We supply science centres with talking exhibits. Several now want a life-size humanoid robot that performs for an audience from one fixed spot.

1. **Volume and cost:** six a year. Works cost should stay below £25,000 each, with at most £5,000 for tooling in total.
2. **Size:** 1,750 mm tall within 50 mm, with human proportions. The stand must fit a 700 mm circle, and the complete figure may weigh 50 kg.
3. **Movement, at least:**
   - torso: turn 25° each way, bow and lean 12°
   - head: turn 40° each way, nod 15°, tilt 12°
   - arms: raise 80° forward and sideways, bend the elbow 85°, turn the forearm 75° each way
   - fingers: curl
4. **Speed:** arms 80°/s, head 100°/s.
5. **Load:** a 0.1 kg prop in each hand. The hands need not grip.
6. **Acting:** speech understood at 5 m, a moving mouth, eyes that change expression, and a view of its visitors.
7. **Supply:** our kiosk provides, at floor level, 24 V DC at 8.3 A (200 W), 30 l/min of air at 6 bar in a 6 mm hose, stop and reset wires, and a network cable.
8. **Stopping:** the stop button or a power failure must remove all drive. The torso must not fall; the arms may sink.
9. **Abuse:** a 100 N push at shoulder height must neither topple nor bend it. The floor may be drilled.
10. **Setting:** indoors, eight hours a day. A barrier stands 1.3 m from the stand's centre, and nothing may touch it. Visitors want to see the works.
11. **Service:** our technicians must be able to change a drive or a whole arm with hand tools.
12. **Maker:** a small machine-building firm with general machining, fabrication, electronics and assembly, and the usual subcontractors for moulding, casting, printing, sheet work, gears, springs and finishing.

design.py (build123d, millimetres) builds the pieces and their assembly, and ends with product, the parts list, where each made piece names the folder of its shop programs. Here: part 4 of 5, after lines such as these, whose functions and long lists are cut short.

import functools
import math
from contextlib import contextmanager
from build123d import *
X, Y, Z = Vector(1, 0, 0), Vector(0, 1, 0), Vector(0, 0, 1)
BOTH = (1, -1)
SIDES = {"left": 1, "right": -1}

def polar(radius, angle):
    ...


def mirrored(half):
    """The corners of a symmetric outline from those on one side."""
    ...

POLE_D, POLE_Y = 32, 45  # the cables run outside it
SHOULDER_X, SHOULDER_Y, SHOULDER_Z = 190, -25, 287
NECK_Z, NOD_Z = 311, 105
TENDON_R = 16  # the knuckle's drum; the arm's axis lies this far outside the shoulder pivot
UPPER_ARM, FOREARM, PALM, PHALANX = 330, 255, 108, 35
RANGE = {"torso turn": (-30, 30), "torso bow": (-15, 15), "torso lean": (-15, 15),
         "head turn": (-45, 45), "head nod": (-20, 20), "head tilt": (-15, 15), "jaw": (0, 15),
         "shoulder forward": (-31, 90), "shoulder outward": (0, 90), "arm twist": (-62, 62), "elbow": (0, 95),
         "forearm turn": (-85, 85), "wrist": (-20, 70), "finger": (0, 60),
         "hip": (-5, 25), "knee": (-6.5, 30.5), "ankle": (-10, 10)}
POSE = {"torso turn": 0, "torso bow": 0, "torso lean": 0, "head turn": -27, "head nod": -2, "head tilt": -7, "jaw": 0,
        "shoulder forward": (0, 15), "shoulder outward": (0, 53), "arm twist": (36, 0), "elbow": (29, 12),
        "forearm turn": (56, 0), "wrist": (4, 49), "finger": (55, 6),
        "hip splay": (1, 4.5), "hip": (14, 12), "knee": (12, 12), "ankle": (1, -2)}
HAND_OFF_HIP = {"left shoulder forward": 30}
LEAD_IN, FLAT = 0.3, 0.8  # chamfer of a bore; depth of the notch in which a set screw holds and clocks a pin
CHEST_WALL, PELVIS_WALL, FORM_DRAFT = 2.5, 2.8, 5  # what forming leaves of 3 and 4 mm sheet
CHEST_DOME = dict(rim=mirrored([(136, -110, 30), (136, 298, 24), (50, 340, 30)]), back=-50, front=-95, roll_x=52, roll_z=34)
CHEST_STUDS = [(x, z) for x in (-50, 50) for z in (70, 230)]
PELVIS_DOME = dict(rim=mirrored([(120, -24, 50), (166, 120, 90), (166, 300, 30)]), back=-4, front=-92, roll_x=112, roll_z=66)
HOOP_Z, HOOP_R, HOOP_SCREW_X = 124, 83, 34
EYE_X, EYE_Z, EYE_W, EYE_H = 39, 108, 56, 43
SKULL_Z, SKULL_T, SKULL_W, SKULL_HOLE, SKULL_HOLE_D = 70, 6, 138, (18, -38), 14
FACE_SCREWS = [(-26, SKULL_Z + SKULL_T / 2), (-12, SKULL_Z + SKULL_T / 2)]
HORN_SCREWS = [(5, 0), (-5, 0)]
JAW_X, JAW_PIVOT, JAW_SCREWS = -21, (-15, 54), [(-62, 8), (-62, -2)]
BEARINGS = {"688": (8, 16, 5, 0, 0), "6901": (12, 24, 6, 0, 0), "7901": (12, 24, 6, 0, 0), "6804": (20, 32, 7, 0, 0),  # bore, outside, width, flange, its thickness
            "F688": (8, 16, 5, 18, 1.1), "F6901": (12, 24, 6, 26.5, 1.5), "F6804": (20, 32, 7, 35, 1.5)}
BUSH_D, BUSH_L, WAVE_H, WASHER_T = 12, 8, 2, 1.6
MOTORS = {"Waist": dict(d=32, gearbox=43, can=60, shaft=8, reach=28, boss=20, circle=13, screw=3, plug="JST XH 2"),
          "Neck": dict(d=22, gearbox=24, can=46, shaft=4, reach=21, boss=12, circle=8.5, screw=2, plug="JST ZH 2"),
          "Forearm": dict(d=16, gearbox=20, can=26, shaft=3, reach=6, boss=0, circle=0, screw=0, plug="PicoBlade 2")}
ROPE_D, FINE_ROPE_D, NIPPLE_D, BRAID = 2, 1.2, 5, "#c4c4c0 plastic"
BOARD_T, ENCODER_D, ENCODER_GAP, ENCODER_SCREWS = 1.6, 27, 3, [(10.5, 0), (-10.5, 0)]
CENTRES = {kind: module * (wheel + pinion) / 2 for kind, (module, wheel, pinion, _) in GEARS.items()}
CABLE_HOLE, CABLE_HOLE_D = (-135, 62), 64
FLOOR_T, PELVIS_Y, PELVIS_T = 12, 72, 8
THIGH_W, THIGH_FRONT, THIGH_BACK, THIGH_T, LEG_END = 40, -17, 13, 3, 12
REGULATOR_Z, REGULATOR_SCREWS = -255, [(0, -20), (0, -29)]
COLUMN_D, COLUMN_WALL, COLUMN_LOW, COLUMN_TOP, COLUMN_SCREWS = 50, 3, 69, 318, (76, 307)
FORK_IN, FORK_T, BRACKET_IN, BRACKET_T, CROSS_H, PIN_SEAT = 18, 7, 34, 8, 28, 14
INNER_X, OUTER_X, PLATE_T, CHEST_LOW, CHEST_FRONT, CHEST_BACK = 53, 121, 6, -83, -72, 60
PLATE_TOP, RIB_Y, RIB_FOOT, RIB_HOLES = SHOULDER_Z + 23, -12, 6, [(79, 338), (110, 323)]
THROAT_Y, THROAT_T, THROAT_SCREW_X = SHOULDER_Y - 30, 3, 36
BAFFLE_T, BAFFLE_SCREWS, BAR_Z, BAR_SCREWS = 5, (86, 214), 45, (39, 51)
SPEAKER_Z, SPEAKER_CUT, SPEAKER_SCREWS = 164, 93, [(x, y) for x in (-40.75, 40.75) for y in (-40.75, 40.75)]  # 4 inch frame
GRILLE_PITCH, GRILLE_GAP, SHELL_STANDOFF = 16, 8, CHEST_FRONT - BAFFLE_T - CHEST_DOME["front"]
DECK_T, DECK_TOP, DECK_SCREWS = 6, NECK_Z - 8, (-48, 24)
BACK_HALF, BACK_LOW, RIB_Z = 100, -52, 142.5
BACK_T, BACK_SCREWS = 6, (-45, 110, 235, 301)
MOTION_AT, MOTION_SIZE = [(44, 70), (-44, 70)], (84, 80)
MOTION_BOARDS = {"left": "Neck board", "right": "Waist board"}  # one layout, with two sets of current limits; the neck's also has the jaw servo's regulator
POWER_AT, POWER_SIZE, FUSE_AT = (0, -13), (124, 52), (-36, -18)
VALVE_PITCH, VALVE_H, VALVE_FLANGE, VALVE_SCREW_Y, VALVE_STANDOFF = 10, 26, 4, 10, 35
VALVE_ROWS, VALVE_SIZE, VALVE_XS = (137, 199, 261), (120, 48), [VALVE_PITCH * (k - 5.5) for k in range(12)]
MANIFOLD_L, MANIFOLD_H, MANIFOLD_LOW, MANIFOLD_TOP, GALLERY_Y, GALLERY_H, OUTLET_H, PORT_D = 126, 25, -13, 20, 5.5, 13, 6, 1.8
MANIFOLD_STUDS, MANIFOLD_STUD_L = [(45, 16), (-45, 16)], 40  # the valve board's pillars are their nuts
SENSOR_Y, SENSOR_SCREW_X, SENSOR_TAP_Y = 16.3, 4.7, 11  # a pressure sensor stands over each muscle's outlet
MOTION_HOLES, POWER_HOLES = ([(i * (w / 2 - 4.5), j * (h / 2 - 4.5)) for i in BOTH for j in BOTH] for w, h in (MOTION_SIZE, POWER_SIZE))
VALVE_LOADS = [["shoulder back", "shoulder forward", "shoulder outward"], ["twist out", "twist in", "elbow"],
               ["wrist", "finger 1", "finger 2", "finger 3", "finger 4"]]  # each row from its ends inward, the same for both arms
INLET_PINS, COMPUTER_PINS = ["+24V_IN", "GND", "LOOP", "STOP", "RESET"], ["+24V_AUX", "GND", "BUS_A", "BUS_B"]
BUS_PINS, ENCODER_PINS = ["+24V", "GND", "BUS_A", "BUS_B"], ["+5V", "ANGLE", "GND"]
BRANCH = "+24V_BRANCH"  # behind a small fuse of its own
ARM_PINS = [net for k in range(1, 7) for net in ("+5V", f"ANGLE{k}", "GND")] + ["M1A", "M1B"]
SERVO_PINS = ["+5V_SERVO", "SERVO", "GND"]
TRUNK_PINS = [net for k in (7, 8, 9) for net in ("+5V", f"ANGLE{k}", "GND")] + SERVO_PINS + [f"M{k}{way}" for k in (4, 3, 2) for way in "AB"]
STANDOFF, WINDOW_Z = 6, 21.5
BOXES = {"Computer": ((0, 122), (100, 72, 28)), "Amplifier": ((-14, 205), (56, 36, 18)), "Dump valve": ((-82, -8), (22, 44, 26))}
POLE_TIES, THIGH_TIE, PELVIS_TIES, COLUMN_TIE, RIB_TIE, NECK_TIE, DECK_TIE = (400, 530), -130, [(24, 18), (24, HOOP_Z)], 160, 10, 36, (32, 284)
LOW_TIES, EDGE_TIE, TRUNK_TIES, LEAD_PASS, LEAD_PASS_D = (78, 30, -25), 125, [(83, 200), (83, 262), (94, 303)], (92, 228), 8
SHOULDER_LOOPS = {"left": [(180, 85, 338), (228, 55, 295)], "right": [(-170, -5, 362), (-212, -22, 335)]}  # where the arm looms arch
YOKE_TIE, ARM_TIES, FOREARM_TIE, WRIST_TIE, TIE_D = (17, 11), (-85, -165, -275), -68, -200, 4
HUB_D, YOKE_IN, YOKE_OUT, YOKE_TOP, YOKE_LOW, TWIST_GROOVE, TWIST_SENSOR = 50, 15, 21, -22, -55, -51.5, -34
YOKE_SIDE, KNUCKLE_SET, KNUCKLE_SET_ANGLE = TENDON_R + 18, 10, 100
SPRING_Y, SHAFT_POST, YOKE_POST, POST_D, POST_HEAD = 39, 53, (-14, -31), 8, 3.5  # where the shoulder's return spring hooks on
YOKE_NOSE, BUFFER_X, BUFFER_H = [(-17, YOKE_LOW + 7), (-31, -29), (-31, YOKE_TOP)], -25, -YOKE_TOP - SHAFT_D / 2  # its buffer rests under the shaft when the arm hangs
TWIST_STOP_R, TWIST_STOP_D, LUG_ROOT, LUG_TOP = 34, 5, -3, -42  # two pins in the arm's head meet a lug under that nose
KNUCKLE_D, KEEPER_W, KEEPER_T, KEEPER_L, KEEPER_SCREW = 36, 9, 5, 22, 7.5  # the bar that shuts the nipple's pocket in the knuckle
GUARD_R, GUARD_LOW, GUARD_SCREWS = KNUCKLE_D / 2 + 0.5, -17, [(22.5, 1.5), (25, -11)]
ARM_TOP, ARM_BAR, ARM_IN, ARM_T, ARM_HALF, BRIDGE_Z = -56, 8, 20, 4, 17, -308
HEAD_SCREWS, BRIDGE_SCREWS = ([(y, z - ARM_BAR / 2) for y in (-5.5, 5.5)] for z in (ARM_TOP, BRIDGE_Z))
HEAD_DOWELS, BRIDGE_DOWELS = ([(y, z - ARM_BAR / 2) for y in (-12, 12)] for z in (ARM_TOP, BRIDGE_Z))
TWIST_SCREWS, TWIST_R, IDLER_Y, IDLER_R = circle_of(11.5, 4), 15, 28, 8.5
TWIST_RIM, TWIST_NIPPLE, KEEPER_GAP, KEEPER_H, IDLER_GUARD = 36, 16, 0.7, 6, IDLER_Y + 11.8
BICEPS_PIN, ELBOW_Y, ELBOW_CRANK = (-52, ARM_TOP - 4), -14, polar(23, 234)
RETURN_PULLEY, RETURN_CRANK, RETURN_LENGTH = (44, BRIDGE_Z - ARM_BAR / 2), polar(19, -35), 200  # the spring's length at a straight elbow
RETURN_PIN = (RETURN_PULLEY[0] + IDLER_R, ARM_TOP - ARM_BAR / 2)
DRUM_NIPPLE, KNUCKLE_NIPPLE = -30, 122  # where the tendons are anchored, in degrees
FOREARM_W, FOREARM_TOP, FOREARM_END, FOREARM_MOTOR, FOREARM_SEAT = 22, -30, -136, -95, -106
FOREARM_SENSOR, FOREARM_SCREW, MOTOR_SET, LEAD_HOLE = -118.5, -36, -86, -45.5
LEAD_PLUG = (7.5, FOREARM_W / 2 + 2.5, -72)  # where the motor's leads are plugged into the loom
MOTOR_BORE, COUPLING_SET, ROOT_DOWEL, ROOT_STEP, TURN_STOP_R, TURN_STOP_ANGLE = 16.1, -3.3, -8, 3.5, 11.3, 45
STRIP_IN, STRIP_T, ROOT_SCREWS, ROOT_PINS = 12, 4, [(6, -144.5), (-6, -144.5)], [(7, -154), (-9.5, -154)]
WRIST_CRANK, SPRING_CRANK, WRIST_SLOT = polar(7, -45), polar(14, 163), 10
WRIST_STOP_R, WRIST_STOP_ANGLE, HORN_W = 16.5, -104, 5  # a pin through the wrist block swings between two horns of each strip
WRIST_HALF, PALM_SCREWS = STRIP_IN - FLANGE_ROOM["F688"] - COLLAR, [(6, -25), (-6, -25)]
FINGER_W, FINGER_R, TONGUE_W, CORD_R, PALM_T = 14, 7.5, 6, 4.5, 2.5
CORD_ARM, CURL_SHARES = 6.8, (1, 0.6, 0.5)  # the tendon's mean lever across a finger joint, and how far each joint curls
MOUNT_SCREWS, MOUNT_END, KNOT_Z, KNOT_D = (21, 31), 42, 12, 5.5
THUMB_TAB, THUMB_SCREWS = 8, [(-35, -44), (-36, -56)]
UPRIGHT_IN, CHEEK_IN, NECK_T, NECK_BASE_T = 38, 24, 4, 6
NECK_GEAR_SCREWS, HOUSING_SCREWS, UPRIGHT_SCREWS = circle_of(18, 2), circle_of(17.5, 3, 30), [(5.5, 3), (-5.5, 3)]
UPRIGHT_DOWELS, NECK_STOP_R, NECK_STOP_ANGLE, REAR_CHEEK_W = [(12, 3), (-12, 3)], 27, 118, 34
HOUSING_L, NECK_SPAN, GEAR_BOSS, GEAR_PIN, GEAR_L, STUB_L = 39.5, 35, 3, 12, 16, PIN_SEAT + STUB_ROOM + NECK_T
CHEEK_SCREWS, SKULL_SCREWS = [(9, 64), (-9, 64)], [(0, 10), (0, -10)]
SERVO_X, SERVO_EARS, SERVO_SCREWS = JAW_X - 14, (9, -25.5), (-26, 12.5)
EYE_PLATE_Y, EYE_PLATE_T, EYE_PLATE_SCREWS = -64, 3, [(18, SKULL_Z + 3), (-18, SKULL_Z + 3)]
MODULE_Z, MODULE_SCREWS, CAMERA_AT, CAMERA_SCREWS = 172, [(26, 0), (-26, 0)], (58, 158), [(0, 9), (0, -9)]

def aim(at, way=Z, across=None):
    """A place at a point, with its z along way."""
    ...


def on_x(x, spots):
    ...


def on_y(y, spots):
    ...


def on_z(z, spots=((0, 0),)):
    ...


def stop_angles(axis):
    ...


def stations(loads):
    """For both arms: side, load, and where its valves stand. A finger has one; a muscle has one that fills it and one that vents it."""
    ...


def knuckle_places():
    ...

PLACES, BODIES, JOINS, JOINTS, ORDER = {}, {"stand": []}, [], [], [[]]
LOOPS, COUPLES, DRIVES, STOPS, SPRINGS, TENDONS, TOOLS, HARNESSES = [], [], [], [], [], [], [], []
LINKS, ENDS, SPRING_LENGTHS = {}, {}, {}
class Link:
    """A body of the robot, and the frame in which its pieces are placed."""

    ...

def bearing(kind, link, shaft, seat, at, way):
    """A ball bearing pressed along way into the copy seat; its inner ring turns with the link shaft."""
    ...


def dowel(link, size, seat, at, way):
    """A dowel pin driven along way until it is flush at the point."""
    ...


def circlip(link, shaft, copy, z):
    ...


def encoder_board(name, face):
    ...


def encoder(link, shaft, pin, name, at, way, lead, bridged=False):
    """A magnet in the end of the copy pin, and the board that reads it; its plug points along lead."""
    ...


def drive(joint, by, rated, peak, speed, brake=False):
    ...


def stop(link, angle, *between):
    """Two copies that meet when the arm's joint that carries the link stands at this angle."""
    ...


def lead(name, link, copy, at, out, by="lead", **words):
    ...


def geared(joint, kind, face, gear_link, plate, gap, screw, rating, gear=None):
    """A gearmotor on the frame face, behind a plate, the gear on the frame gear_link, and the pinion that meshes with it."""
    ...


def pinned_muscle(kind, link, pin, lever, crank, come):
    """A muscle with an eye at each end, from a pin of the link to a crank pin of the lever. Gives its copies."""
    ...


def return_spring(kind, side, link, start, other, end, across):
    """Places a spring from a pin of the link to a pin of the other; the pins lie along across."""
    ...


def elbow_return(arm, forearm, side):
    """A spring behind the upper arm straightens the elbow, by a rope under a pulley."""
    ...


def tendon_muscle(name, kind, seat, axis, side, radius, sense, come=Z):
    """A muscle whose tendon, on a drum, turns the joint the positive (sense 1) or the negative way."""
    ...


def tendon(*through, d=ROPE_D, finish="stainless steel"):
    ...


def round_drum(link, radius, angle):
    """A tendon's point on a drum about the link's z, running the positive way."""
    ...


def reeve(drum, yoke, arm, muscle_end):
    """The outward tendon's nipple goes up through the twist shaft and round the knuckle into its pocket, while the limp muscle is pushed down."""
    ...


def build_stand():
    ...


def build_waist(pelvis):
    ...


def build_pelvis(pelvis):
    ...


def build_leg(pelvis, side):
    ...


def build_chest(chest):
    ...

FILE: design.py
def build_head(head):
    head.put("Skull block", Pos(0, 0, SKULL_Z))
    for s in BOTH:
        head.fit("Button screw M3x10", on_y(s * (CHEEK_IN + NECK_T), CHEEK_SCREWS), s * Y)
    jaw = head.hinge("jaw", (JAW_X, *JAW_PIVOT), X)
    deck = head.put("Skull deck", Pos(0, 0, SKULL_Z))
    JOINS.append([head.put("Skull grommet", Pos(*SKULL_HOLE, SKULL_Z + SKULL_T)), deck, "press"])
    head.fit("Cap screw M4x16", on_z(SKULL_Z + SKULL_T, SKULL_SCREWS), Z)
    with head.aside("jaw", -Y, 90):
        head.put("Servo bracket", Pos(SERVO_X, *JAW_PIVOT))
        servo = head.moved(aim((SERVO_X, *JAW_PIVOT), X, -Y))
        unit = servo.step([servo.place("Servo"), jaw.seen_as(servo).place("Servo horn")], Z)
        servo.fit("Cap screw M2x8", [(x, 0, 2) for x in SERVO_EARS], Z)
        jaw.put("Jaw lever", come=X)
        jaw.fit("Cap screw M2x6", on_x(3, HORN_SCREWS), X)
        jaw.seen_as(head).put("Chin", come=X)
        jaw.seen_as(head).fit("Tapping screw", on_x(JAW_X, JAW_SCREWS), -X)
    head.fit("Button screw M3x12", [(SERVO_X - 3, y, SKULL_Z + SKULL_T) for y in SERVO_SCREWS], Z)
    drive("jaw", unit, 0.15, 0.3, 400)
    lead("jaw servo", servo, unit[0], (-23, 0, -15), -X, "JST ZH 3", row=servo.way(Y))
    front = head.moved(aim((0, EYE_PLATE_Y - EYE_PLATE_T, 0), -Y, X))
    plate = head.put("Eye plate", Pos(0, EYE_PLATE_Y, 0), -Y)
    front.fit("Button screw M3x10", on_z(0, EYE_PLATE_SCREWS), Z)
    module = front.put("Eye module", Pos(0, MODULE_Z, 0))
    camera = front.put("Camera", Pos(*CAMERA_AT, 0))
    front.fit("Button screw M3x8", on_z(-EYE_PLATE_T, [(x, MODULE_Z + z) for x, z in MODULE_SCREWS] + [(CAMERA_AT[0] + x, CAMERA_AT[1] + z) for x, z in CAMERA_SCREWS]), -Z)
    for side, s in SIDES.items():
        screen = front.step([front.place(piece, Pos(s * EYE_X, EYE_Z, 0)) for piece in ("Eye screen", "Eye glass")], Z)[0]
        JOINS.append([screen, plate, "glue"])  # double-sided foam tape
        lead(side + " eye", front, screen, (s * EYE_X, EYE_Z, -3), -Z, "JST GH 8", row=front.way(X))
        lead(side + " eye output", front, module, (s * 9, MODULE_Z - 14, 0), -Z, "JST GH 8", row=front.way(X), keyed="by the lead's length")
    lead("eye module", front, module, (-9, MODULE_Z + 4, 0), -Z, "JST PH 4", row=front.way(X))
    lead("camera input", front, module, (9, MODULE_Z + 4, 0), -Z, "JST GH 4", row=front.way(X))
    lead("camera", front, camera, (CAMERA_AT[0] + 16, CAMERA_AT[1] - 4, 6), X)


def build_neck(chest):
    deck = chest.moved(Pos(0, SHOULDER_Y, DECK_TOP))
    neck = chest.hinge("head turn", (0, SHOULDER_Y, NECK_Z), Z)
    cross = neck.hinge("head nod", (0, 0, NOD_Z), X)
    head = cross.hinge("head tilt", (0, 0, 0), Y)
    rating, centres = (2, 3, 120), CENTRES["Neck"]
    with chest.aside("neck deck", Z, 100):
        deck.put("Neck deck")
        housing = deck.put("Neck housing", come=-Z)
        deck.fit("Button screw M3x10", on_z(-DECK_T - 4, HOUSING_SCREWS), -Z, 40)
        bearing("688", deck, neck, housing, (0, 0, 0), -Z)
        bearing("688", deck, neck, housing, (0, 0, -NECK_SPAN), Z)
        wheel = neck.moved(Pos(0, 0, DECK_TOP - NECK_Z))
        spindle = wheel.put("Neck spindle", come=-Z)
        encoder(deck, neck, spindle, "head turn", (0, 0, -HOUSING_L), -Z, -Y)
        geared("head turn", "Neck", deck.moved(Pos(0, centres, -DECK_T)), wheel, DECK_T, 2.7, "Cap screw M2x10", rating)
    for s in BOTH:
        chest.fit("Button screw M3x12", [(s * (INNER_X + PLATE_T), y, DECK_TOP - DECK_T / 2) for y in DECK_SCREWS], s * X, 15)
    base = neck.put("Neck base")
    neck.fit("Button screw M4x10", on_z(NECK_BASE_T, NECK_GEAR_SCREWS), Z)
    with neck.aside("neck gimbal", Z, 40):
        block_copy = cross.put("Neck cross")
        stubs = {}
        for name, way, reach in (("head nod", -X, UPRIGHT_IN + NECK_T), ("head tilt", Y, CHEEK_IN + NECK_T)):
            cross.put("Gear stub", aim(way * reach, way, Z), way)
            dowel(cross, "3x16", block_copy, way * (reach - STUB_L + PIN_SEAT / 2) + Z * 8, -Z)
            stubs[name] = cross.put("Magnet stub", aim(-way * reach, -way, Z), -way, 30)
            cross.fit("Set screw M4x4", [-way * (reach - STUB_L + PIN_SEAT / 2) + Z * (8 - FLAT)], Z)
        for name, link, way, inside, motor_at, lead_way, plates in (
                ("head tilt", head, Y, CHEEK_IN, Z * centres, X, [("Rear cheek", Pos(0, CHEEK_IN, 0)), ("Front cheek", Pos(0, -CHEEK_IN - NECK_T, 0))]),
                ("head nod", neck.moved(Pos(0, 0, NOD_Z)), -X, UPRIGHT_IN, -Z * centres, -Z,
                 [("Neck upright", Pos(-UPRIGHT_IN - NECK_T, 0, -NOD_Z)), ("Neck upright", Pos(UPRIGHT_IN, 0, -NOD_Z))])):
            with link.aside(name + " drive side", way, 40):
                bearing("F688", link, cross, link.put(*plates[0]), way * inside, way)
            wheel = cross.moved(aim(way * (inside + NECK_T), way, -motor_at))
            geared(name, "Neck", link.moved(aim(way * inside + motor_at, way, lead_way.cross(way))), wheel, NECK_T, GEAR_BOSS, "Cap screw M2x8", rating)
            with link.aside(name + " encoder side", -way, 40):
                bearing("F688", link, cross, link.put(*plates[1]), -way * inside, -way)
            encoder(link, cross, stubs[name], name, -way * (inside + NECK_T), -way, Z if link is head else -Z)
    for s in BOTH:
        for at in on_x(s * (UPRIGHT_IN + NECK_T), UPRIGHT_DOWELS):
            dowel(neck, "3x10", base, at, -s * X)
        neck.fit("Button screw M3x10", on_x(s * (UPRIGHT_IN + NECK_T), UPRIGHT_SCREWS), s * X, 15)
    build_head(head)
    return head


def build_back(chest):
    def at(x, z, inside=False):
        return chest.moved(aim((x, CHEST_BACK, z), -Y, X) if inside else aim((x, CHEST_BACK + BACK_T, z), Y, -X))

    def board(piece, face, holes, standoff):
        copy = face.put(piece, Pos(0, 0, standoff))
        face.fit("Button screw M3x6", on_z(standoff + BOARD_T, holes), Z)
        return copy

    with chest.aside("back plate", Y, 60):
        plate = chest.put("Back plate", Pos(0, CHEST_BACK, 0))
        JOINS.extend([at(*spot).put("Back grommet"), plate, "press"] for spot in mirrored([LEAD_PASS]))
        for name, (spot, (_, high, _)) in BOXES.items():
            face = LINKS[name] = at(*spot, inside=name != "Dump valve")
            face.put(name)
            face.fit("Button screw M3x6", [(0, s * (high / 2 + 5), 2) for s in BOTH], Z)
    chest.fit("Button screw M3x12", [(s * (INNER_X + PLATE_T / 2), CHEST_BACK + BACK_T, z) for s in BOTH for z in BACK_SCREWS], Y)
    for piece, spot, holes in (("Power board", POWER_AT, POWER_HOLES), *((*pair, MOTION_HOLES) for pair in zip(MOTION_BOARDS.values(), MOTION_AT))):
        at(*spot).fit(f"Standoff M3x{STANDOFF}", on_z(0, holes), Z)
        board(piece, at(*spot), holes, STANDOFF)
    for row, (z, loads, elbows) in enumerate(zip(VALVE_ROWS, VALVE_LOADS, ((Z, Y), (Y, -Y), (-Y, None))), 1):
        face = at(0, z)
        face.fit("Manifold stud", on_z(MANIFOLD_STUD_L - BACK_T, MANIFOLD_STUDS), Z)
        face.put("Hand manifold" if "wrist" in loads else "Arm manifold")
        face.fit("Valve pillar", on_z(MANIFOLD_H, MANIFOLD_STUDS), Z)
        for (side, s), way in zip(reversed(SIDES.items()), elbows):
            vent, end = (face.moved(aim((-s * MANIFOLD_L / 2, k * GALLERY_Y, GALLERY_H), -s * X, way)) for k in BOTH)
            lead(f"exhaust {row} {side}", vent, vent.put("Silencer", travel=10), (0, 0, 3), Z, "fitting")
            lead(f"row {row} {side}", end, end.put("Supply elbow" if way else "Port plug M6"), (15, 0, 11), X, "fitting")
        outlets = []
        for side, load, x, _ in stations(loads):
            port = face.moved(aim((x, MANIFOLD_TOP, OUTLET_H), Y))
            outlets.append(port.place("Finger fitting" if "finger" in load else "Outlet fitting"))
            lead(f"{side} {load} valve", port, outlets[-1], (0, 0, 11), Z, "fitting")
        face.step(outlets, Y, 15)
        for first in (0, 1):
            face.fit("Valve", [(x, 0, MANIFOLD_H) for x in VALVE_XS[first::2]], Z)
        face.fit("Cap screw M2x8", [(x, s * VALVE_SCREW_Y, MANIFOLD_H + VALVE_FLANGE) for x in VALVE_XS for s in BOTH], Z)
        sensed = [x for _, load, x, _ in stations(loads) if "finger" not in load]
        face.fit("Pressure sensor", [(x, SENSOR_Y, MANIFOLD_H) for x in sensed], Z)
        face.fit("Cap screw M2x8", [(x + s * SENSOR_SCREW_X, SENSOR_Y, MANIFOLD_H + VALVE_FLANGE) for x in sensed for s in BOTH], Z)
        board("Valve board", face.moved(Pos(0, 0, MANIFOLD_H)), MANIFOLD_STUDS, VALVE_STANDOFF)  # its sockets plug on the pins of valves and sensors


def build_finger(hand, side, k):
    knuckle, curl = hand.moved(knuckle_places()[k]), POSE["finger"][side == "right"]
    name = "finger " + str(k + 1 if side == "left" else 4 - k)
    links = [knuckle.hinge("finger", (0, 0, 0), X, side, name)]
    for part, share in zip((" middle", " tip"), CURL_SHARES[1:]):
        links.append(links[-1].hinge("finger", (0, 0, -PHALANX), X, side, name + part, share))
    rate = sum(CURL_SHARES) * math.radians(CORD_ARM)
    nose = knuckle.moved(aim((0, CORD_R, MOUNT_END), -Z))
    ram = nose.joint(f"{side} {name} cylinder", "slide", (0, 0, 0), -Z, [-rate * curl, 15 - rate * curl], Pos(0, 0, -rate * curl))
    with hand.aside(f"{side} {name}", Y, 30):
        copies = [knuckle.put("Finger mount")]
        unit = nose.step([nose.place("Finger cylinder"), ram.place("Finger rod")], -Z)
        for link, piece in zip(links, ("Finger root", "Finger middle", "Fingertip")):
            copies.append(link.put(piece, come=-Z, travel=20))
            dowel(Link(JOINTS[[j["name"] for j in JOINTS].index(link.body)]["on"], link.frame), "3x14", copies[-2], (FINGER_W / 2, 0, 0), -X)
    knuckle.fit("Button screw M2.5x8", [(0, -FINGER_R - PALM_T, z) for z in MOUNT_SCREWS], -Y)
    COUPLES.append({"follows": ram.body, "drive": links[0].body, "ratio": rate, "cable": True})
    COUPLES.extend({"follows": links[i].body, "drive": links[i - 1].body, "ratio": CURL_SHARES[i] / CURL_SHARES[i - 1], "cable": True} for i in (1, 2))
    STOPS.extend({"joint": link.body, "at": share * (RANGE["finger"][1] - curl), "between": copies[i:i + 2]} for i, (link, share) in enumerate(zip(links, CURL_SHARES)))
    drive(links[0].body, unit, 0.035, 0.07, 300)  # the cord opens the finger with 7 to 12 N, and 24 N on the tendon close it
    lead(f"{side} {name} cylinder", nose, unit[0], (0, 0, -31), -Z, "fitting")
    for s, start, d, finish in ((1, ram.via((0, 0, 24), Z), 1, BRAID), (-1, knuckle.via((0, -CORD_R, KNOT_Z), -Z), 1.8, "black rubber")):  # tendon, PU cord
        guides = [link.via((0, s * (CORD_R + 0.7), z), -Z) for link in links[:2] for z in (-8, 7 - PHALANX)]
        tendon(start, knuckle.via((0, s * CORD_R, 7), -Z), *guides, links[2].via((0, s * (CORD_R + 0.7), -8), -Z), d=d, finish=finish)


def build_forearm(forearm, side):
    s = SIDES[side]
    turn = forearm.hinge("forearm turn", (0, 0, FOREARM_END), -s * Z, side).moved(Pos(0, 0, -FOREARM_END) * Rot(0, 0, s * 90))
    hand = turn.hinge("wrist", (0, 0, -FOREARM), X, side, after=HAND_OFF_HIP if s > 0 else {})
    wrist, LINKS[turn.body] = turn.moved(Pos(0, 0, -FOREARM)), turn
    body = forearm.put("Forearm")
    bearing("688", forearm, turn, body, (0, 0, FOREARM_SEAT + 5), -Z)
    with forearm.aside(side + " forearm motor", Z, 130):
        face = aim((0, 0, FOREARM_MOTOR), -Z)
        unit = forearm.step([forearm.place("Forearm gearbox", face), forearm.place("Forearm motor", face), turn.place("Forearm motor shaft", face)], Z)
        spindle = turn.put("Forearm spindle", Pos(0, 0, FOREARM_MOTOR), -Z)
        turn.fit("Set screw M3x4", [(5, 0, FOREARM_MOTOR + COUPLING_SET)], X)
    drive(turn.body, unit[::2], 0.5, 0.7, 180)
    lead(turn.body + " leads", forearm, unit[1], (0, -2, LEAD_HOLE - 1), Y, row=forearm.way(X), pitch=1.25)
    plug = dict(by=MOTORS["Forearm"]["plug"], row=forearm.way(X))  # the pair lies outside, behind the forearm
    lead(turn.body + " plug", forearm, body, (-s * LEAD_PLUG[0], *LEAD_PLUG[1:]), Z, **plug, mates=f"{side.title()} arm.{turn.body} motor", fitted_in_place=True)
    lead(turn.body + " motor", forearm, body, (-s * LEAD_PLUG[0], *LEAD_PLUG[1:]), -Z, **plug, mates=f"{side.title()} forearm motor.{turn.body} plug")
    JOINS.append([forearm.fit("Grommet", [(0, FOREARM_W / 2, LEAD_HOLE)], Y)[0], body, "press"])
    for k in BOTH:
        forearm.fit("Set screw M3x3", [(k * 10.98, 0, MOTOR_SET)], k * X)
    turn.put("Magnet sleeve", Pos(0, 0, FOREARM_SENSOR + 2.5), -Z)  # sets the magnet before its sensor
    JOINS.append([turn.put("Forearm ring magnet", Pos(0, 0, FOREARM_SENSOR - 2.5), -Z), spindle, "glue"])
    bearing("688", forearm, turn, body, (0, 0, FOREARM_END), Z)
    encoder_board(turn.body, forearm.moved(aim((0, FOREARM_W / 2, FOREARM_SENSOR), Y, s * Z)))
    dowel(forearm, "3x10", body, (*polar(s * TURN_STOP_R, TURN_STOP_ANGLE), FOREARM_END + 0.5 - ROOT_STEP), Z)
    root = turn.put("Wrist root", Pos(0, 0, FOREARM_END), -Z)
    dowel(turn, "3x20", root, (0, 10, FOREARM_END + ROOT_DOWEL), -Y)
    dowel(turn, "3x20", root, (10, *ROOT_PINS[1]), -X)
    knuckle = hand.put("Wrist block", come=-Z)
    dowel(hand, "3x20", knuckle, (10, *SPRING_CRANK), -X)
    stubs = [hand.fit("Wrist stub", [(k * s * (STRIP_IN + STRIP_T), 0, 0)], k * s * X)[0] for k in BOTH]
    JOINS.extend([stub, knuckle, "press"] for stub in stubs)
    unit = pinned_muscle("Wrist", turn, ROOT_PINS[0], hand, WRIST_CRANK, Y)
    dowel(turn, "3x20", root, (10, *ROOT_PINS[0]), -X)
    dowel(hand, "3x20", knuckle, (10, *WRIST_CRANK), -X)
    drive(hand.body, unit[1:3], 0.55, 1.4, 180)  # fully bent: 195 N on 6.3 mm, less the spring's 81 N on 8.5 mm; the spring brings the hand back with 0.5 N m or more
    stop_pin = dowel(hand, "3x30", knuckle, (15, *polar(WRIST_STOP_R, WRIST_STOP_ANGLE)), -X)
    for k in BOTH:
        with wrist.aside(f"{side} wrist strip {k % 3}", k * X, 20):
            strip = wrist.put("Wrist strip", Pos(min(k * STRIP_IN, k * (STRIP_IN + STRIP_T)), 0, 0))
            bearing("F688", wrist, hand, strip, (k * STRIP_IN, 0, 0), k * X)
        turn.fit("Button screw M2.5x8", on_x(k * (STRIP_IN + STRIP_T), ROOT_SCREWS), k * X)
    for angle in (RANGE["wrist"][0], stop_angles("wrist")[1]):
        stop(hand, angle, stop_pin, strip)
    encoder(wrist, hand, stubs[0], hand.body, (s * (STRIP_IN + STRIP_T), 0, 0), s * X, Z)
    turn.step([return_spring("Wrist", side, turn, (0, *ROOT_PINS[1]), hand, (0, *SPRING_CRANK), X)], -Y, 30)
    with hand.aside(side + " hand", -Y, 30):
        hand.put("Palm", Pos(0, -FINGER_R - PALM_T / 2, 0))
        hand.put("Thumb", Pos(0, THUMB_TAB / 2 - FINGER_R, 0) * Rot(0, 0, 90 - 90 * s), -s * X)
        hand.fit("Tapping screw", [(s * x, -FINGER_R - PALM_T, z) for x, z in THUMB_SCREWS], -Y)
        for k in range(4):
            build_finger(hand, side, k)
    hand.fit("Button screw M4x8", on_y(-FINGER_R - PALM_T, PALM_SCREWS), -Y)
    TOOLS.append({"on": f"Palm-{1 + (s < 0)}", "at": hand.at(0, 12, 10 - PALM), "payload_kg": 0.1})


def build_arm(side):
    s, shoulder = SIDES[side], LINKS[side + " shoulder forward"]
    yoke = shoulder.hinge("shoulder outward", (0, 0, 0), -s * Y, side)
    arm = yoke.hinge("arm twist", (s * TENDON_R, 0, TWIST_SENSOR), -s * Z, side).moved(Pos(0, 0, -TWIST_SENSOR))
    forearm, LINKS[arm.body] = arm.hinge("elbow", (0, ELBOW_Y, -UPPER_ARM), -X, side), arm
    drum = shoulder.moved(aim((0, 0, 0), s * Y, -s * X))
    drum.put("Shoulder knuckle", come=-X)
    back, outside = IDLER_Y + IDLER_R, ARM_IN + ARM_T
    with yoke.aside(side + " arm", -Z, 50):
        hub = yoke.put("Shoulder yoke", Rot(0, 0, 90 - 90 * s))
        for k in BOTH:
            JOINS.append([yoke.fit("Shoulder bush", [(0, k * (YOKE_OUT - BUSH_L), 0)], k * Y)[0], hub, "press"])
        post = (s * YOKE_POST[0], SPRING_Y, YOKE_POST[1])
        JOINS.append([yoke.fit("Spring post 8x40", [post], Y)[0], hub, "press"])
        stop(yoke, RANGE["shoulder outward"][0], yoke.fit("Arm buffer", [(s * BUFFER_X, 0, YOKE_TOP)], Z)[0], f"Shoulder shaft-{1 + (s < 0)}")
        bearing("7901", yoke, arm, hub, (s * TENDON_R, 0, YOKE_LOW), Z)  # takes the outward muscle's pull as thrust
        yoke.put("Twist nipple", Pos(s * TENDON_R, -TWIST_NIPPLE, YOKE_LOW), -Y, 10)
        with arm.aside(side + " arm head", -Z, 50):
            head = arm.put("Arm head")
            shaft = arm.put("Twist shaft", come=-Z)
            arm.fit("Button screw M3x10", on_z(ARM_TOP - ARM_BAR - 3, TWIST_SCREWS), -Z)
            for k in BOTH:
                arm.fit("Tendon pulley", [(k * (TENDON_R - 3), IDLER_Y, ARM_TOP - ARM_BAR / 2)], k * X)
                arm.fit("Button screw M4x16", [(k * (TENDON_R + 3), IDLER_Y, ARM_TOP - ARM_BAR / 2)], k * X)
            dowel(arm, "4x40", head, (20, IDLER_GUARD, ARM_TOP - ARM_BAR / 2), -X)  # keeps the slack tendon on both pulleys
            dowel(arm, "3x20", head, (10, *RETURN_PIN), -X)
            for angle, k in zip(stop_angles("arm twist"), BOTH):
                stop(arm, angle, dowel(arm, "5x20", head, (0, k * TWIST_STOP_R, ARM_TOP - ARM_BAR), Z), hub)
        arm.put("Twist magnet sleeve", Pos(0, 0, YOKE_LOW + BEARINGS["7901"][2]), travel=70)  # stands on the lower bearing, and sets the magnet before its sensor
        JOINS.append([arm.put("Twist ring magnet", Pos(0, 0, TWIST_SENSOR - 2.5), travel=70), shaft, "glue"])
        bearing("6901", yoke, arm, hub, (s * TENDON_R, 0, YOKE_TOP), -Z)
        circlip(arm.seen_as(yoke.moved(Pos(s * TENDON_R, 0, 0) * Rot(0, 0, -s * 90))), 12, shaft, YOKE_TOP)
        encoder_board(arm.body, yoke.moved(aim((s * YOKE_SIDE, 0, TWIST_SENSOR), s * X, s * Y)))
        with arm.aside(side + " arm frame", -Z, 40):
            bridge = arm.put("Arm bridge")
            arm.put("Tendon pulley", aim((-3, *RETURN_PULLEY), X), Y, 30)
            dowel(arm, "4x40", bridge, (20, *RETURN_PULLEY), -X)
            tip, unit = tendon_muscle("shoulder outward", "Shoulder", arm.moved(Pos(0, 0, BRIDGE_Z)), "shoulder outward", side, TENDON_R, 1)
            drive(yoke.body, unit[1:3], 8.5, 21, 90)  # 680 N at the end of the stroke, 1500 N at its start, less spring and bushes
            muscle_end = unit[2:]
            tendon(round_drum(drum, TENDON_R, 180 - KNUCKLE_NIPPLE), round_drum(drum, TENDON_R, 88), yoke.via((s * TENDON_R, 0, 0), -Z), tip.via((0, 0, 0), -Z))
            for name, sense in (("twist out", -1), ("twist in", 1)):
                x, groove = sense * s * TENDON_R, yoke.moved(aim((s * TENDON_R, 0, TWIST_GROOVE), -sense * s * Z, -Y))
                tip, unit = tendon_muscle(name, "Twist", arm.moved(Pos(x, back, BRIDGE_Z) * Rot(0, 0, 180)), "arm twist", side, TWIST_R, sense)
                tendon(tip.via((0, 0, 0), Z), arm.via((x, back, ARM_TOP - ARM_BAR / 2), Z), arm.via((x, IDLER_Y, TWIST_GROOVE), -Y),
                       arm.via((sense * s * TWIST_R, 0, TWIST_GROOVE), -Y),
                       *(round_drum(groove, TWIST_R, -share * (90 - sense * POSE["arm twist"][s < 0])) for share in (0.6, 0.2, 0)), d=FINE_ROPE_D)
            drive(arm.body, unit[1:3], 2.2, 7, 90)
            for k in BOTH:
                with arm.aside(f"{side} arm plate {k % 3}", k * X, 30):
                    plate = arm.put("Arm plate", Pos(min(k * ARM_IN, k * outside), 0, 0))
                    JOINS.append([arm.put("Elbow bush", aim((k * ARM_IN, ELBOW_Y, -UPPER_ARM), k * X), -k * X, 8), plate, "press"])  # 25 MPa under the muscle's full pull
                for at in on_x(k * outside, BRIDGE_DOWELS):
                    dowel(arm, "4x12", bridge, at, -k * X)
                arm.fit("Button screw M4x12", on_x(k * outside, BRIDGE_SCREWS), k * X)
        for k in BOTH:
            for at in on_x(k * outside, HEAD_DOWELS):
                dowel(arm, "4x12", head, at, -k * X)
            arm.fit("Button screw M4x12", on_x(k * outside, HEAD_SCREWS), k * X)
        with forearm.aside(side + " elbow block", -Z, 60):
            elbow = forearm.put("Elbow block")
            dowel(forearm, "5x20", elbow, (10, *RETURN_CRANK), -X)
        pin = forearm.put("Elbow pin", aim((s * outside, 0, 0), s * X, -Y), s * X)
        forearm.fit("Set screw M4x6", [(0, FLAT - 10, 0)], -Y)
        encoder(arm, forearm, pin, forearm.body, (s * outside, ELBOW_Y, -UPPER_ARM), s * X, Z)
        unit = pinned_muscle("Elbow", arm, BICEPS_PIN, forearm, ELBOW_CRANK, -Y)
        drive(forearm.body, unit[1:3], 5.2, 20, 120)  # fully bent: 465 N on 16 mm, less the bushes and the spring's 200 N on 10 mm; straight, the spring holds 2 N m
        for angle in (RANGE["elbow"][0], stop_angles("elbow")[1]):
            stop(forearm, angle, elbow, bridge)
        dowel(arm, "5x20", head, (10, *BICEPS_PIN), -X)
        dowel(forearm, "5x20", elbow, (10, *ELBOW_CRANK), -X)
        elbow_return(arm, forearm, side)
        with forearm.aside(side + " forearm", -Z, 30):
            build_forearm(forearm, side)
        for k in BOTH:
            forearm.fit("Button screw M4x10", [(k * FOREARM_W / 2, 0, FOREARM_SCREW)], k * X)
    screw = Vector(polar(1, KNUCKLE_SET_ANGLE))
    pin = drum.put("Shoulder pin", aim((0, 0, -s * YOKE_OUT), -s * Z, screw), -s * Z, 50)
    drum.fit("Set screw M3x8", [screw * (12 - FLAT) + Z * KNUCKLE_SET], screw)
    reeve(drum, yoke, arm, muscle_end)
    pocket = drum.moved(Rot(0, 0, 180 - KNUCKLE_NIPPLE))
    keeper = pocket.put("Nipple keeper", come=X, travel=20)
    pocket.fit("Button screw M3x12", [(KNUCKLE_D / 2 + KEEPER_T, 0, k * KEEPER_SCREW) for k in BOTH], X)
    stop(yoke, stop_angles("shoulder outward")[1], yoke.put("Tendon guard", Rot(0, 0, 90 - 90 * s), s * X, 30), keeper)
    for k in BOTH:
        yoke.fit("Button screw M3x12", [(s * x, k * YOKE_OUT, z) for x, z in GUARD_SCREWS], k * Y)
    # The spring draws the arm in with 2 N m at the hip, 4 at half height and 2 when level. With the arm forward and loaded, full bow and lean ask 1.7, 2.4 and 1.7.
    shoulder.step([return_spring("Shoulder", side, shoulder, (-s * SHAFT_POST, SPRING_Y, 0), yoke, post, Y)], Y, 30)
    encoder(yoke, shoulder, pin, yoke.body, (0, -YOKE_OUT, 0), -Y, s * X)


def build_covers(pelvis, chest, head):
    front = chest.moved(aim((0, CHEST_FRONT - BAFFLE_T, SPEAKER_Z), -Y, X))
    chest.put("Baffle", Pos(0, CHEST_FRONT, 0), -Y)
    chest.fit("Button screw M3x12", [(s * (INNER_X + PLATE_T / 2), CHEST_FRONT - BAFFLE_T, z) for s in BOTH for z in BAFFLE_SCREWS], -Y)
    lead("loudspeaker", front, front.put("Loudspeaker"), (0, 34, -17), -Z, "solder", row=front.way(X), pitch=8)
    front.fit("Grille spacer", on_z(4, SPEAKER_SCREWS), Z)
    front.put("Grille", Pos(0, 0, GRILLE_GAP))
    front.fit("Button screw M4x16", on_z(GRILLE_GAP + 2, SPEAKER_SCREWS), Z)
    chest.fit(f"Standoff M4x{SHELL_STANDOFF}", on_y(CHEST_FRONT - BAFFLE_T, CHEST_STUDS), -Y)
    for s in BOTH:
        chest.put("Shoulder rib", Pos(0, RIB_Y, 0) * Rot(0, 0, 90 - 90 * s))
        chest.fit("Button screw M3x12", [(s * (x + PLATE_T / 2), RIB_Y, PLATE_TOP + RIB_FOOT) for x in (INNER_X, OUTER_X)], Z)
    pelvis.put("Pelvis shell", come=-Y, travel=100)
    pelvis.fit("Button screw M4x8", [(s * HOOP_SCREW_X, PELVIS_DOME["front"] - PELVIS_WALL, HOOP_Z) for s in BOTH], -Y)
    head.put("Face", come=-Y, travel=110)
    for s in BOTH:
        head.fit("Button screw M3x10", on_x(s * (SKULL_W / 2 + 3), FACE_SCREWS), s * X)


def close_chest(chest):
    """These go on when the arms' looms are plugged in."""
    chest.put("Throat plate", Pos(0, THROAT_Y, 0), -Y)
    chest.fit("Button screw M3x8", [(s * THROAT_SCREW_X, THROAT_Y - THROAT_T, DECK_TOP - DECK_T / 2) for s in BOTH], -Y)
    chest.put("Chest shell", come=-Y)
    chest.fit("Button screw M4x8", on_y(CHEST_DOME["front"] - CHEST_WALL, CHEST_STUDS), -Y)


def build_robot():
    pelvis = build_stand()
    chest = build_waist(pelvis)
    build_pelvis(pelvis)
    for side in SIDES:
        build_leg(pelvis, side)
    build_chest(chest)
    head = build_neck(chest)
    build_back(chest)
    build_covers(pelvis, chest, head)
    for side in SIDES:
        build_arm(side)
    close_chest(chest)

# ---------------------------------------------------------------- wiring
# Supply: 24 V, 8.3 A from the kiosk, with the wires of its stop and reset buttons, a network cable and air at 6 bar, all in one conduit through the base.
# Rail +24V_AUX (fuse 3 A), 1.6 A: computer 0.75 A, amplifier 0.85 A. The computer's USB port feeds eye module, screens and camera (5 V, 0.5 A).
# Rail +24V (fuse T 8 A, behind two stop relays of 8 A DC in series), 6.7 A: Neck board 2.7 A, Waist board 3.85 A, dump valve and relay coils 0.15 A (fuse 0.5 A).
# The stop button drops both relays until reset is pressed: the motors lose their supply, the dump valve vents the manifolds, and the vent valves
# open, so that the arms go limp and sink. The screw drives of bow and lean hold by their load brakes. Each board makes its own 5 V.
# Neck board: Left arm loom (six encoders, forearm motor 0.2 A), Neck loom (three encoders, three motors 0.5 A limited to 0.7, jaw servo), valve bus 0.8 A (fuse 2 A).
# Its rail +5V (1 A) feeds controller, bus driver and nine encoders, 0.24 A. The jaw servo, 0.6 A running and 1.2 A starting, has the rail +5V_SERVO (2 A) to itself.
# Waist board: Right arm loom (the same), Waist loom (three encoders, turn motor 1.2 A limited to 1.6, bow and lean drives 1.2 A limited to 1.8).
# Over the bus, the two boards share one limit that keeps the rail +24V at 6.7 A when motors start.
# Valve boards: 36 coils of 21 mA, and a pressure sensor on each of the 14 muscles. Pressure and joint angle give a muscle's pull: the board keeps the slacker
# of a pair at 50 N, and vents a muscle that pulls more than 700 N (220 N on the fine rope) for longer than a start takes: a quarter of what breaks its rope, or less.

CUT_LIST = {
    "Supply": [460, 131, 138, 110, 110, 115, 250, 255, 150, 115], "Air to dump in": [330], "Air to row 1 right": [185], "Air to row 2 left": [32],
    "Air to row 3 right": [32], "Air to left air spring": [195], "Air to right air spring": [190], "Air to left leg": [185, 155],
    "Air to right leg": [150, 155], "Left feed": [75], "Right feed": [75], "Valve bus 1": [85], "Valve bus 2": [60], "Valve bus 3": [60],
    "Dump valve": [60], "Computer": [120], "Amplifier": [200, 90], "Audio": [70], "Loudspeaker": [170], "Left eye": [90], "Right eye": [90],
    "Camera": [170], "Waist": [160, 95, 160, 195, 85, 90, 130, 200], "Neck": [225, 165, 130, 125, 165, 175, 110, 175, 170, 50, 85, 175, 185],
    "Left chest muscles": [115, 205, 130, 180], "Right chest muscles": [115, 205, 135, 180], "Left forearm motor": [50], "Right forearm motor": [50],
    "Left arm": [90, 60, 80, 90, 60, 80, 90, 100, 110, 155, 180, 65, 46, 305, 155, 75, 90, 140, 81, 130, 135, 125, 111, 60, 170, 55, 70, 155, 50, 85,
                 135, 135, 130, 125],
    "Right arm": [90, 60, 75, 95, 60, 80, 90, 100, 110, 155, 180, 65, 46, 305, 145, 75, 90, 140, 81, 130, 135, 125, 111, 60, 170, 55, 70, 155, 50, 85,
                  115, 130, 105, 100]}
ENCODER_COLOURS = ("red", "white", "black")


class Loom:
    """A harness; the free lengths of its runs come from the cut list, in turn."""

    def __init__(self, name, after=None):
        self.cuts = iter(CUT_LIST.get(name, ()))
        self.harness = {"name": name, "ends": {}, "holds": {}, "runs": [], "wires": [], "cables": [], **({"after": after} if after else {})}
        HARNESSES.append(self.harness)

    def end(self, name):
        self.harness["ends"][name] = ENDS[name]
        return name

    def tie(self, name, link, copy, at, along):
        self.harness["holds"][name] = {"tie": copy, "at": link.at(at), "along": link.way(along)}

    def run(self, start, end, link=None, *points, **words):
        self.harness["runs"].append({"via": [start, next(self.cuts, 0), *(link.at(point) for point in points), end], **words})

    def wires(self, start, end, size, amps, *cores):
        """cores: net, pin at the start, pin at the end, colour."""
        self.harness["wires"] += [[net, f"{self.end(start)}.{a}", f"{self.end(end)}.{b}", f"{size} silicone {colour}", amps] for net, a, b, colour in cores]

    def cable(self, kind, d, start, end, **words):
        self.harness["cables"].append({"kind": kind, "d": d, "from": self.end(start), "to": self.end(end), **words})

    def hose(self, d, start, end):
        self.cable({2: "PU hose 2x1.2", 3: "PU hose 3x2", 4: "PU hose 4x2.5", 6: "PU hose 6x4"}[d] + " black", d, start, end)

    def encoder(self, plug, pins, channel, joint):
        pin = pins.index(f"ANGLE{channel}")
        self.wires(plug, joint + " encoder", "AWG28", 0.02, *zip(("+5V", f"ANGLE{channel}>ANGLE", "GND"), range(pin, pin + 3), (1, 2, 3), ENCODER_COLOURS))

    def motor(self, plug, pins, channel, joint, size, amps):
        pin = pins.index(f"M{channel}A")
        self.wires(plug, joint + " motor", size, amps, (pins[pin], pin + 1, 1, "brown"), (pins[pin + 1], pin + 2, 2, "black"))


def socket(name, board, ref, **words):
    ENDS[name] = {"board": board, "ref": ref, **words}
    return name


def wire_supply():
    stand, pelvis, chest = Link("stand"), LINKS["pelvis"], LINKS["torso lean"]
    computer, dump, back = LINKS["Computer"], LINKS["Dump valve"], CHEST_BACK + BACK_T
    ENDS["kiosk"] = {"by": "open", "at": [CABLE_HOLE[0] + 16, CABLE_HOLE[1], 8], "out": stand.way((0.4, 0.1, 1))}
    lead("network", computer, "Computer-1", (26, -36, 19), -Y, "RJ45", row=computer.way(X))
    loom = Loom("Supply", "Power board-1")
    inlet = socket("inlet", "Power board-1", "J1")
    loom.wires("kiosk", inlet, "AWG16", 8.3, (INLET_PINS[0], 1, 1, "red"), (INLET_PINS[1], 2, 2, "black"))
    loom.wires("kiosk", inlet, "AWG22", 0.1, (INLET_PINS[2], 3, 3, "orange"), (INLET_PINS[3], 4, 4, "yellow"), (INLET_PINS[4], 5, 5, "blue"))
    loom.cable("Cat6 flex robot cable black", 5, "kiosk", "network")
    loom.hose(6, "kiosk", "cross in")
    for name, z in zip(("pole low", "pole high"), POLE_TIES):
        loom.tie(name, stand, "Pole-1", (15, POLE_Y + 24.5, z), Z)
    for name, (x, z) in zip(("pelvis low", "pelvis"), PELVIS_TIES):
        loom.tie(name, pelvis, "Pelvis plate-1", (x, PELVIS_Y + PELVIS_T + 4.7, z), Z)
    loom.harness["holds"]["conduit end"] = {"at": pelvis.at(6, 86, -80), "along": pelvis.way(Z)}
    loom.tie("power", chest, "Back plate-1", (LOW_TIES[0], back + 3.5, BACK_LOW + 6), Z)
    loom.tie("data", chest, "Back plate-1", (LOW_TIES[1], CHEST_BACK - 3, BACK_LOW + 6), Z)
    loom.run("kiosk", "pole low", stand, (-50, 80, 125), (40, 82, 255), cover="conduit 20")
    loom.run("pole low", "pole high", cover="conduit 20")
    loom.run("pole high", "conduit end", cover="conduit 20")
    loom.run("conduit end", "cross in")
    loom.run("conduit end", "pelvis low", pelvis, (18, 98, -14), cover="braid")
    loom.run("pelvis low", "pelvis", pelvis, (24, 98, 60), cover="braid")
    loom.run("pelvis", "power", pelvis, (55, 125, 225), cover="braid")
    loom.run("pelvis", "data", pelvis, (22, 115, 225))
    loom.run("power", inlet, chest, (60, 100, -15), (20, 125, -25))
    loom.run("data", "network")

    lead("dump in", dump, "Dump valve-1", (0, -22, 14), -Y, "fitting")
    lead("dump out", dump, "Dump valve-1", (0, 10, 26), Z, "fitting")
    hoses = [(6, "cross out", "dump in", pelvis, (-55, 135, 200)), (6, "dump out", "row 1 right", chest, (-77, 135, 70)),
             (6, "row 1 left", "row 2 left", chest), (6, "row 2 right", "row 3 right", chest)]
    hoses += [(4, side + " regulator out", side + " air spring", LINKS[side + " hip"], (-s * 20, -52, REGULATOR_Z), (s * 22, -42, -195)) for side, s in SIDES.items()]
    for d, start, end, link, *points in hoses:
        loom = Loom(f"Air to {end}")
        loom.hose(d, start, end)
        loom.run(start, end, link, *points)
    for n, (side, s) in enumerate(SIDES.items(), 1):
        loom, thigh = Loom(f"Air to {side} leg"), LINKS[side + " hip"]
        loom.hose(4, "cross " + side, side + " regulator in")
        loom.tie("thigh", thigh, f"Thigh-{n}", (-s * (THIGH_W / 2 + 2.3), 6, THIGH_TIE), -Z)
        loom.run("cross " + side, "thigh", pelvis, (s * 75, 80, 44))
        loom.run("thigh", side + " regulator in", thigh, (-s * 34, 42, -220))


def wire_chest():
    chest, head, computer, amplifier, dump = (LINKS[name] for name in ("torso lean", "head tilt", "Computer", "Amplifier", "Dump valve"))
    colours = ("red", "black", "blue", "white")
    for name, start, end, size, amps, *points in (
            ("Left feed", ("Power board-1", "J2"), ("Neck board-1", "J1"), "AWG18", 2.7, (44, 122, 19)),
            ("Right feed", ("Power board-1", "J3"), ("Waist board-1", "J1"), "AWG18", 3.85, (-44, 122, 19)),
            ("Valve bus 1", ("Neck board-1", "J4"), ("Valve board-1", "J1"), "AWG22", 0.8, (43, 138, 100), (41, 150, 113)),
            ("Valve bus 2", ("Valve board-1", "J2"), ("Valve board-2", "J1"), "AWG22", 0.55, (32, 152, 168)),
            ("Valve bus 3", ("Valve board-2", "J2"), ("Valve board-3", "J1"), "AWG22", 0.3, (32, 152, 230))):
        loom = Loom(name)
        rail = BRANCH + ">+24V" if start[1] == "J4" else "+24V"
        loom.wires(socket("source", *start), socket("load", *end), size, amps, (rail, 1, 1, colours[0]), ("GND", 2, 2, colours[1]))
        loom.wires("source", "load", "AWG24", 0.05, *((BUS_PINS[k], k + 1, k + 1, colours[k]) for k in (2, 3)))
        loom.run("source", "load", chest, *points, cover="twisted")
    lead("dump coil", dump, "Dump valve-1", (0, -12, 26), Z, row=dump.way(Y), pitch=2)
    loom = Loom("Dump valve")
    loom.wires(socket("dump", "Power board-1", "J6"), "dump coil", "AWG22", 0.1, (BRANCH, 1, 1, "red"), ("GND", 3, 2, "black"))
    loom.run("dump", "dump coil", chest, (-66, 108, -22))
    lead("computer", computer, "Computer-1", (6, -36, 12), -Y, "JST XH 4", row=computer.way(X))
    loom = Loom("Computer", "Power board-1")
    loom.wires(socket("hub", "Power board-1", "J4"), "computer", "AWG24", 0.75, *zip(COMPUTER_PINS, range(1, 5), range(1, 5), colours))
    loom.run("hub", "computer", chest, (9, 94, 13), (10, 70, WINDOW_Z), (13, 49, 40), cover="twisted")
    for name, x, plug in (("audio in", -18, "JST PH 3"), ("amplifier", 0, "JST XH 2"), ("audio out", 18, "JST PH 2")):
        lead(name, amplifier, "Amplifier-1", (x, -8, 18), Z, plug, row=amplifier.way(X))
    lead("audio", computer, "Computer-1", (-32, 30, 28), Z, "JST PH 3", row=computer.way(X))
    loom = Loom("Amplifier", "Power board-1")
    loom.wires(socket("aux", "Power board-1", "J5"), "amplifier", "AWG24", 0.85, ("+24V_AUX", 1, 1, "red"), ("GND", 2, 2, "black"))
    loom.tie("rib", chest, "Inner plate-2", (1.6 - INNER_X, RIB_TIE, RIB_Z), Z)
    loom.run("aux", "rib", chest, (-9, 94, 13), (-12, 70, WINDOW_Z), (-25, 45, 40), (-45, 18, 85))
    loom.run("rib", "amplifier", chest, (-30, 14, 190))
    loom = Loom("Audio", "Power board-1")
    loom.wires("audio", "audio in", "AWG26", 0.01, ("LINE", 1, 1, "white"), ("LINE_RETURN", 2, 2, "black"))
    loom.run("audio", "audio in", chest, (-32, 16, 175), cover="twisted")
    loom = Loom("Loudspeaker", "Baffle-1")
    loom.wires("audio out", "loudspeaker", "AWG24", 1.5, ("SPEAKER+", 1, 1, "red"), ("SPEAKER-", 2, 2, "black"))
    loom.run("audio out", "loudspeaker", chest, (10, -5, 160), cover="twisted")
    for side, s in SIDES.items():
        loom = Loom(side.title() + " eye", "Eye glass-2")
        nets = ("+3V3", "GND", "SCK", "MOSI", "CS", "DC", "RESET", "LIGHT")
        loom.wires(side + " eye output", side + " eye", "AWG30", 0.05, *((net, k, k, "grey") for k, net in enumerate(nets, 1)))
        loom.run(side + " eye output", side + " eye", head, (s * 24, -38, 133), cover="sleeve")
    loom = Loom("Camera", "Eye glass-2")
    loom.cable("USB cable black", 3, "camera", "camera input", amps=0.2)
    loom.run("camera", "camera input", head, (95, -50, 160), (50, -20, 172))


def wire_waist():
    chest, waist = LINKS["torso lean"], LINKS["torso turn"]
    loom, plug = Loom("Waist", "Waist board-1"), socket("waist plug", "Waist board-1", "J3", keyed="by its label")
    ENDS["torso turn encoder"]["after"] = "Encoder board-1"
    for k, joint in enumerate(("torso turn", "torso bow", "torso lean")):
        loom.encoder(plug, TRUNK_PINS, 7 + k, joint)
        loom.motor(plug, TRUNK_PINS, 2 + k, joint, "AWG24", 1.2)
    loom.tie("chest", chest, "Back plate-1", (LOW_TIES[2], CHEST_BACK + BACK_T + 3.5, BACK_LOW + 6), -Z)
    loom.tie("column", waist, "Column-1", (0, COLUMN_D / 2 + 3, COLUMN_TIE), -Z)
    loom.run(plug, "chest", chest, (-32, 104, 35), (-25, 90, -10), cover="braid")
    loom.run("chest", "torso lean encoder", chest, (-14, 60, -66), (0, 49, -45))
    loom.run("chest", "torso bow encoder", chest, (-32, 45, -85), (-32, 2, -60))
    loom.run("chest", "column", waist, (-14, 85, 230), cover="braid")
    loom.run("column", "torso turn encoder", waist, (0, 36, 115))
    loom.run("column", "torso turn motor", waist, (-30, 34, 112))
    loom.run("column", "torso lean motor", waist, (30, 34, 80))
    loom.run("column", "torso bow motor", waist, (21, 21, 125), (28, 0, 105), (26, -22, 80), (38, -36, 45), (32, -54, 52))


def wire_neck():
    chest, neck, head, computer = (LINKS[name] for name in ("torso lean", "head turn", "head tilt", "Computer"))
    loom, plug = Loom("Neck", "Waist board-1"), socket("neck plug", "Neck board-1", "J3", keyed="by its label")
    for k, joint in enumerate(("head turn", "head nod", "head tilt")):
        loom.encoder(plug, TRUNK_PINS, 7 + k, joint)
        loom.motor(plug, TRUNK_PINS, 2 + k, joint, "AWG26", 0.5)
    pin = TRUNK_PINS.index("SERVO")
    loom.wires(plug, "jaw servo", "AWG26", 0.6, *zip(SERVO_PINS, range(pin, pin + 3), (1, 2, 3), ("red", "orange", "brown")))
    lead("usb", computer, "Computer-1", (36, 36, 12), Y, "JST PH 4", row=computer.way(X))
    loom.cable("USB flex robot cable black", 2.8, "usb", "eye module", amps=0.5)
    loom.tie("rib", chest, "Inner plate-1", (INNER_X - 3, RIB_TIE, RIB_Z), Z)
    loom.tie("deck", chest, "Back plate-1", (DECK_TIE[0], CHEST_BACK - 3.2, DECK_TIE[1]), Z)
    loom.tie("neck", neck, "Neck upright-1", (3.3 - UPRIGHT_IN, 0, NECK_TIE), -Y)
    loom.tie("cheek", head, "Front cheek-1", (18, -CHEEK_IN - NECK_T / 2, 20), Z)
    loom.run(plug, "rib", chest, (34, 102, 38), (28, 72, WINDOW_Z), (40, 48, 38), (46, 18, 85), cover="braid")
    loom.run("rib", "deck", chest, (44, 20, 220), cover="braid")
    loom.run("usb", "deck")
    loom.run("rib", "head turn motor", chest, (24, 38, 215))
    loom.run("rib", "head turn encoder", chest, (28, -30, 225), (5, -52, 246))
    loom.run("deck", "neck", chest, (22, 42, 360))
    loom.run("neck", "head nod motor", neck, (-22, -22, 28), (15, -12, 24))
    loom.run("neck", "head nod encoder", neck, (-18, -26, 24), (36, -28, 32), (52, -10, 60))
    loom.run("neck", "cheek", neck, (-15, -42, 35), (18, -42, 70))
    loom.run("cheek", "head tilt motor", head, (26, -36, 44))
    loom.run("cheek", "head tilt encoder", head, (26, -34, 34), (30, -36, 10))
    loom.run("cheek", "jaw servo", head, (18, -8, 50), (0, 10, 55), (-25, 40, 50), (-48, 36, 50))
    loom.run("cheek", "eye module", head, (*SKULL_HOLE, SKULL_Z), (5, -32, 140))


def wire_arm(side):
    s, n = SIDES[side], 1 + (side == "right")
    chest, yoke, arm, forearm, turn, hand = LINKS["torso lean"], *(LINKS[f"{side} {axis}"] for axis in ("shoulder outward", "arm twist", "elbow", "forearm turn", "wrist"))
    back, plate = CHEST_BACK + BACK_T, f"Arm plate-{1 if s > 0 else 4}"
    loom = Loom(side.title() + " chest muscles", "Outlet fitting-1")
    loom.tie("edge", chest, "Back plate-1", (s * (BACK_HALF + 3), CHEST_BACK + BACK_T / 2, EDGE_TIE), -Z)
    for load, y in (("shoulder back", -5), ("shoulder forward", 35)):
        loom.hose(3, f"{side} {load} valve", f"{side} {load} muscle")
        loom.run(f"{side} {load} valve", "edge", chest, (s * 75, 84, VALVE_ROWS[0] + 42))
        loom.run("edge", f"{side} {load} muscle", chest, (s * 112, y, 40))

    loom = Loom(side.title() + " forearm motor", f"Grommet-{n}")  # drawn out through the grommet while the forearm's top is open
    loom.wires(turn.body + " leads", turn.body + " plug", "AWG28", 0.2, ("M1A", 1, 1, "brown"), ("M1B", 2, 2, "black"))
    loom.run(turn.body + " leads", turn.body + " plug", forearm, (0, FOREARM_W / 2, LEAD_HOLE), (-s * 3, 20, -52))

    loom = Loom(side.title() + " arm", ENDS[side + " shoulder outward encoder"]["board"])
    plug = socket(side + " arm plug", MOTION_BOARDS[side] + "-1", "J2", fitted_in_place=True)
    for channel, axis in enumerate(("shoulder forward", "shoulder outward", "arm twist", "elbow", "forearm turn", "wrist"), 1):
        loom.encoder(plug, ARM_PINS, channel, f"{side} {axis}")
    loom.motor(plug, ARM_PINS, 1, side + " forearm turn", "AWG28", 0.2)
    for row, ((x, z), loads, stand_off) in enumerate(zip(TRUNK_TIES, VALVE_LOADS, (3.5, 5, 6))):
        loom.tie(f"back {row + 1}", chest, "Back plate-1", (s * x, back + stand_off, z), (s * (row == 2), 0, 1))
        for load in loads[2 * (row == 0):]:
            loom.hose(*((2, f"{side} {load} valve", f"{side} {load} cylinder") if "finger" in load else (3, f"{side} {load} valve", f"{side} {load} muscle")))
            loom.run(f"{side} {load} valve", f"back {row + 1}", chest, (s * 64, 82, VALVE_ROWS[row] + 40))
    for name, z, stand_off in zip(("arm top", "arm middle", "arm low"), ARM_TIES, (6, 5, 4)):
        loom.tie(name, arm, plate, (s * (ARM_IN + ARM_T + stand_off), ARM_HALF + 2, z), -Z)
    loom.tie("yoke", yoke, f"Shoulder yoke-{n}", (s * (YOKE_TIE[0] + 3), YOKE_OUT + 2, YOKE_TIE[1]), Z)
    loom.tie("forearm", forearm, f"Forearm-{n}", (0, FOREARM_W / 2 + 4, FOREARM_TIE), -Z)
    loom.tie("wrist", turn, f"Wrist strip-{1 if s > 0 else 4}", (s * (STRIP_IN + STRIP_T + 3.6), 0, WRIST_TIE), -Z)
    loom.run(plug, "back 1", chest, (s * 66, 104, 98), (s * 84, 82, 135), cover="braid")
    loom.run("back 1", side + " shoulder forward encoder", chest, (s * LEAD_PASS[0], CHEST_BACK + BACK_T / 2, LEAD_PASS[1]), (s * 56, 22, 215))
    loom.run("back 1", "back 2")
    loom.run("back 2", "back 3")
    loom.run("back 3", "arm top", chest, *SHOULDER_LOOPS[side], cover="braid")
    loom.run("arm top", "yoke", arm, (s * 25, 55, -75), (s * 10, 42, -30), cover="sleeve")
    loom.run("yoke", side + " arm twist encoder", yoke, (s * 32, 12, 18))
    loom.run("yoke", side + " shoulder outward encoder", yoke, (s * 28, 0, 22), (s * 28, -26, 8))
    loom.run("arm top", side + " elbow muscle", arm, (s * 31, -12, -135), (s * 16, -30, -125))
    loom.run("arm top", "arm middle", cover="braid")
    for load in ("shoulder outward", "twist out", "twist in"):
        loom.run("arm middle", f"{side} {load} muscle", arm, (s * 21, 23, -212))
    loom.run("arm middle", "arm low", cover="braid")
    loom.run("arm low", side + " elbow encoder")
    loom.run("arm low", "forearm", forearm, (s * 28, 40, -5), cover="grey braid")
    loom.run("forearm", side + " forearm turn motor", forearm, (-s * 2, 22, -88), (-s * 10, 22, -92))
    loom.run("forearm", side + " forearm turn encoder", forearm, (s * 22, 16, -102))
    loom.run("forearm", "wrist", turn, (s * 34, 0, -140), cover="grey braid")
    loom.run("wrist", side + " wrist encoder")
    loom.run("wrist", side + " wrist muscle", turn, (s * 14, 17, WRIST_TIE - 20))
    for k in range(1, 5):
        loom.run("wrist", f"{side} finger {k} cylinder", hand, (s * 20, 32, 22), (s * (4 * k - 12), 34, -8))


def build_wiring():
    wire_supply()
    wire_chest()
    wire_waist()
    wire_neck()
    for side in SIDES:
        wire_arm(side)


# ---------------------------------------------------------------- list of pieces

ALU, SECTION, STAINLESS = "aluminium 6061-T6", "aluminium 6063-T6", "stainless steel 303"
BRIGHT, BLACK, HARD, SLATE = "aluminium", "#202024 anodised aluminium", "#4b4d42 anodised aluminium", "#2f343d paint"
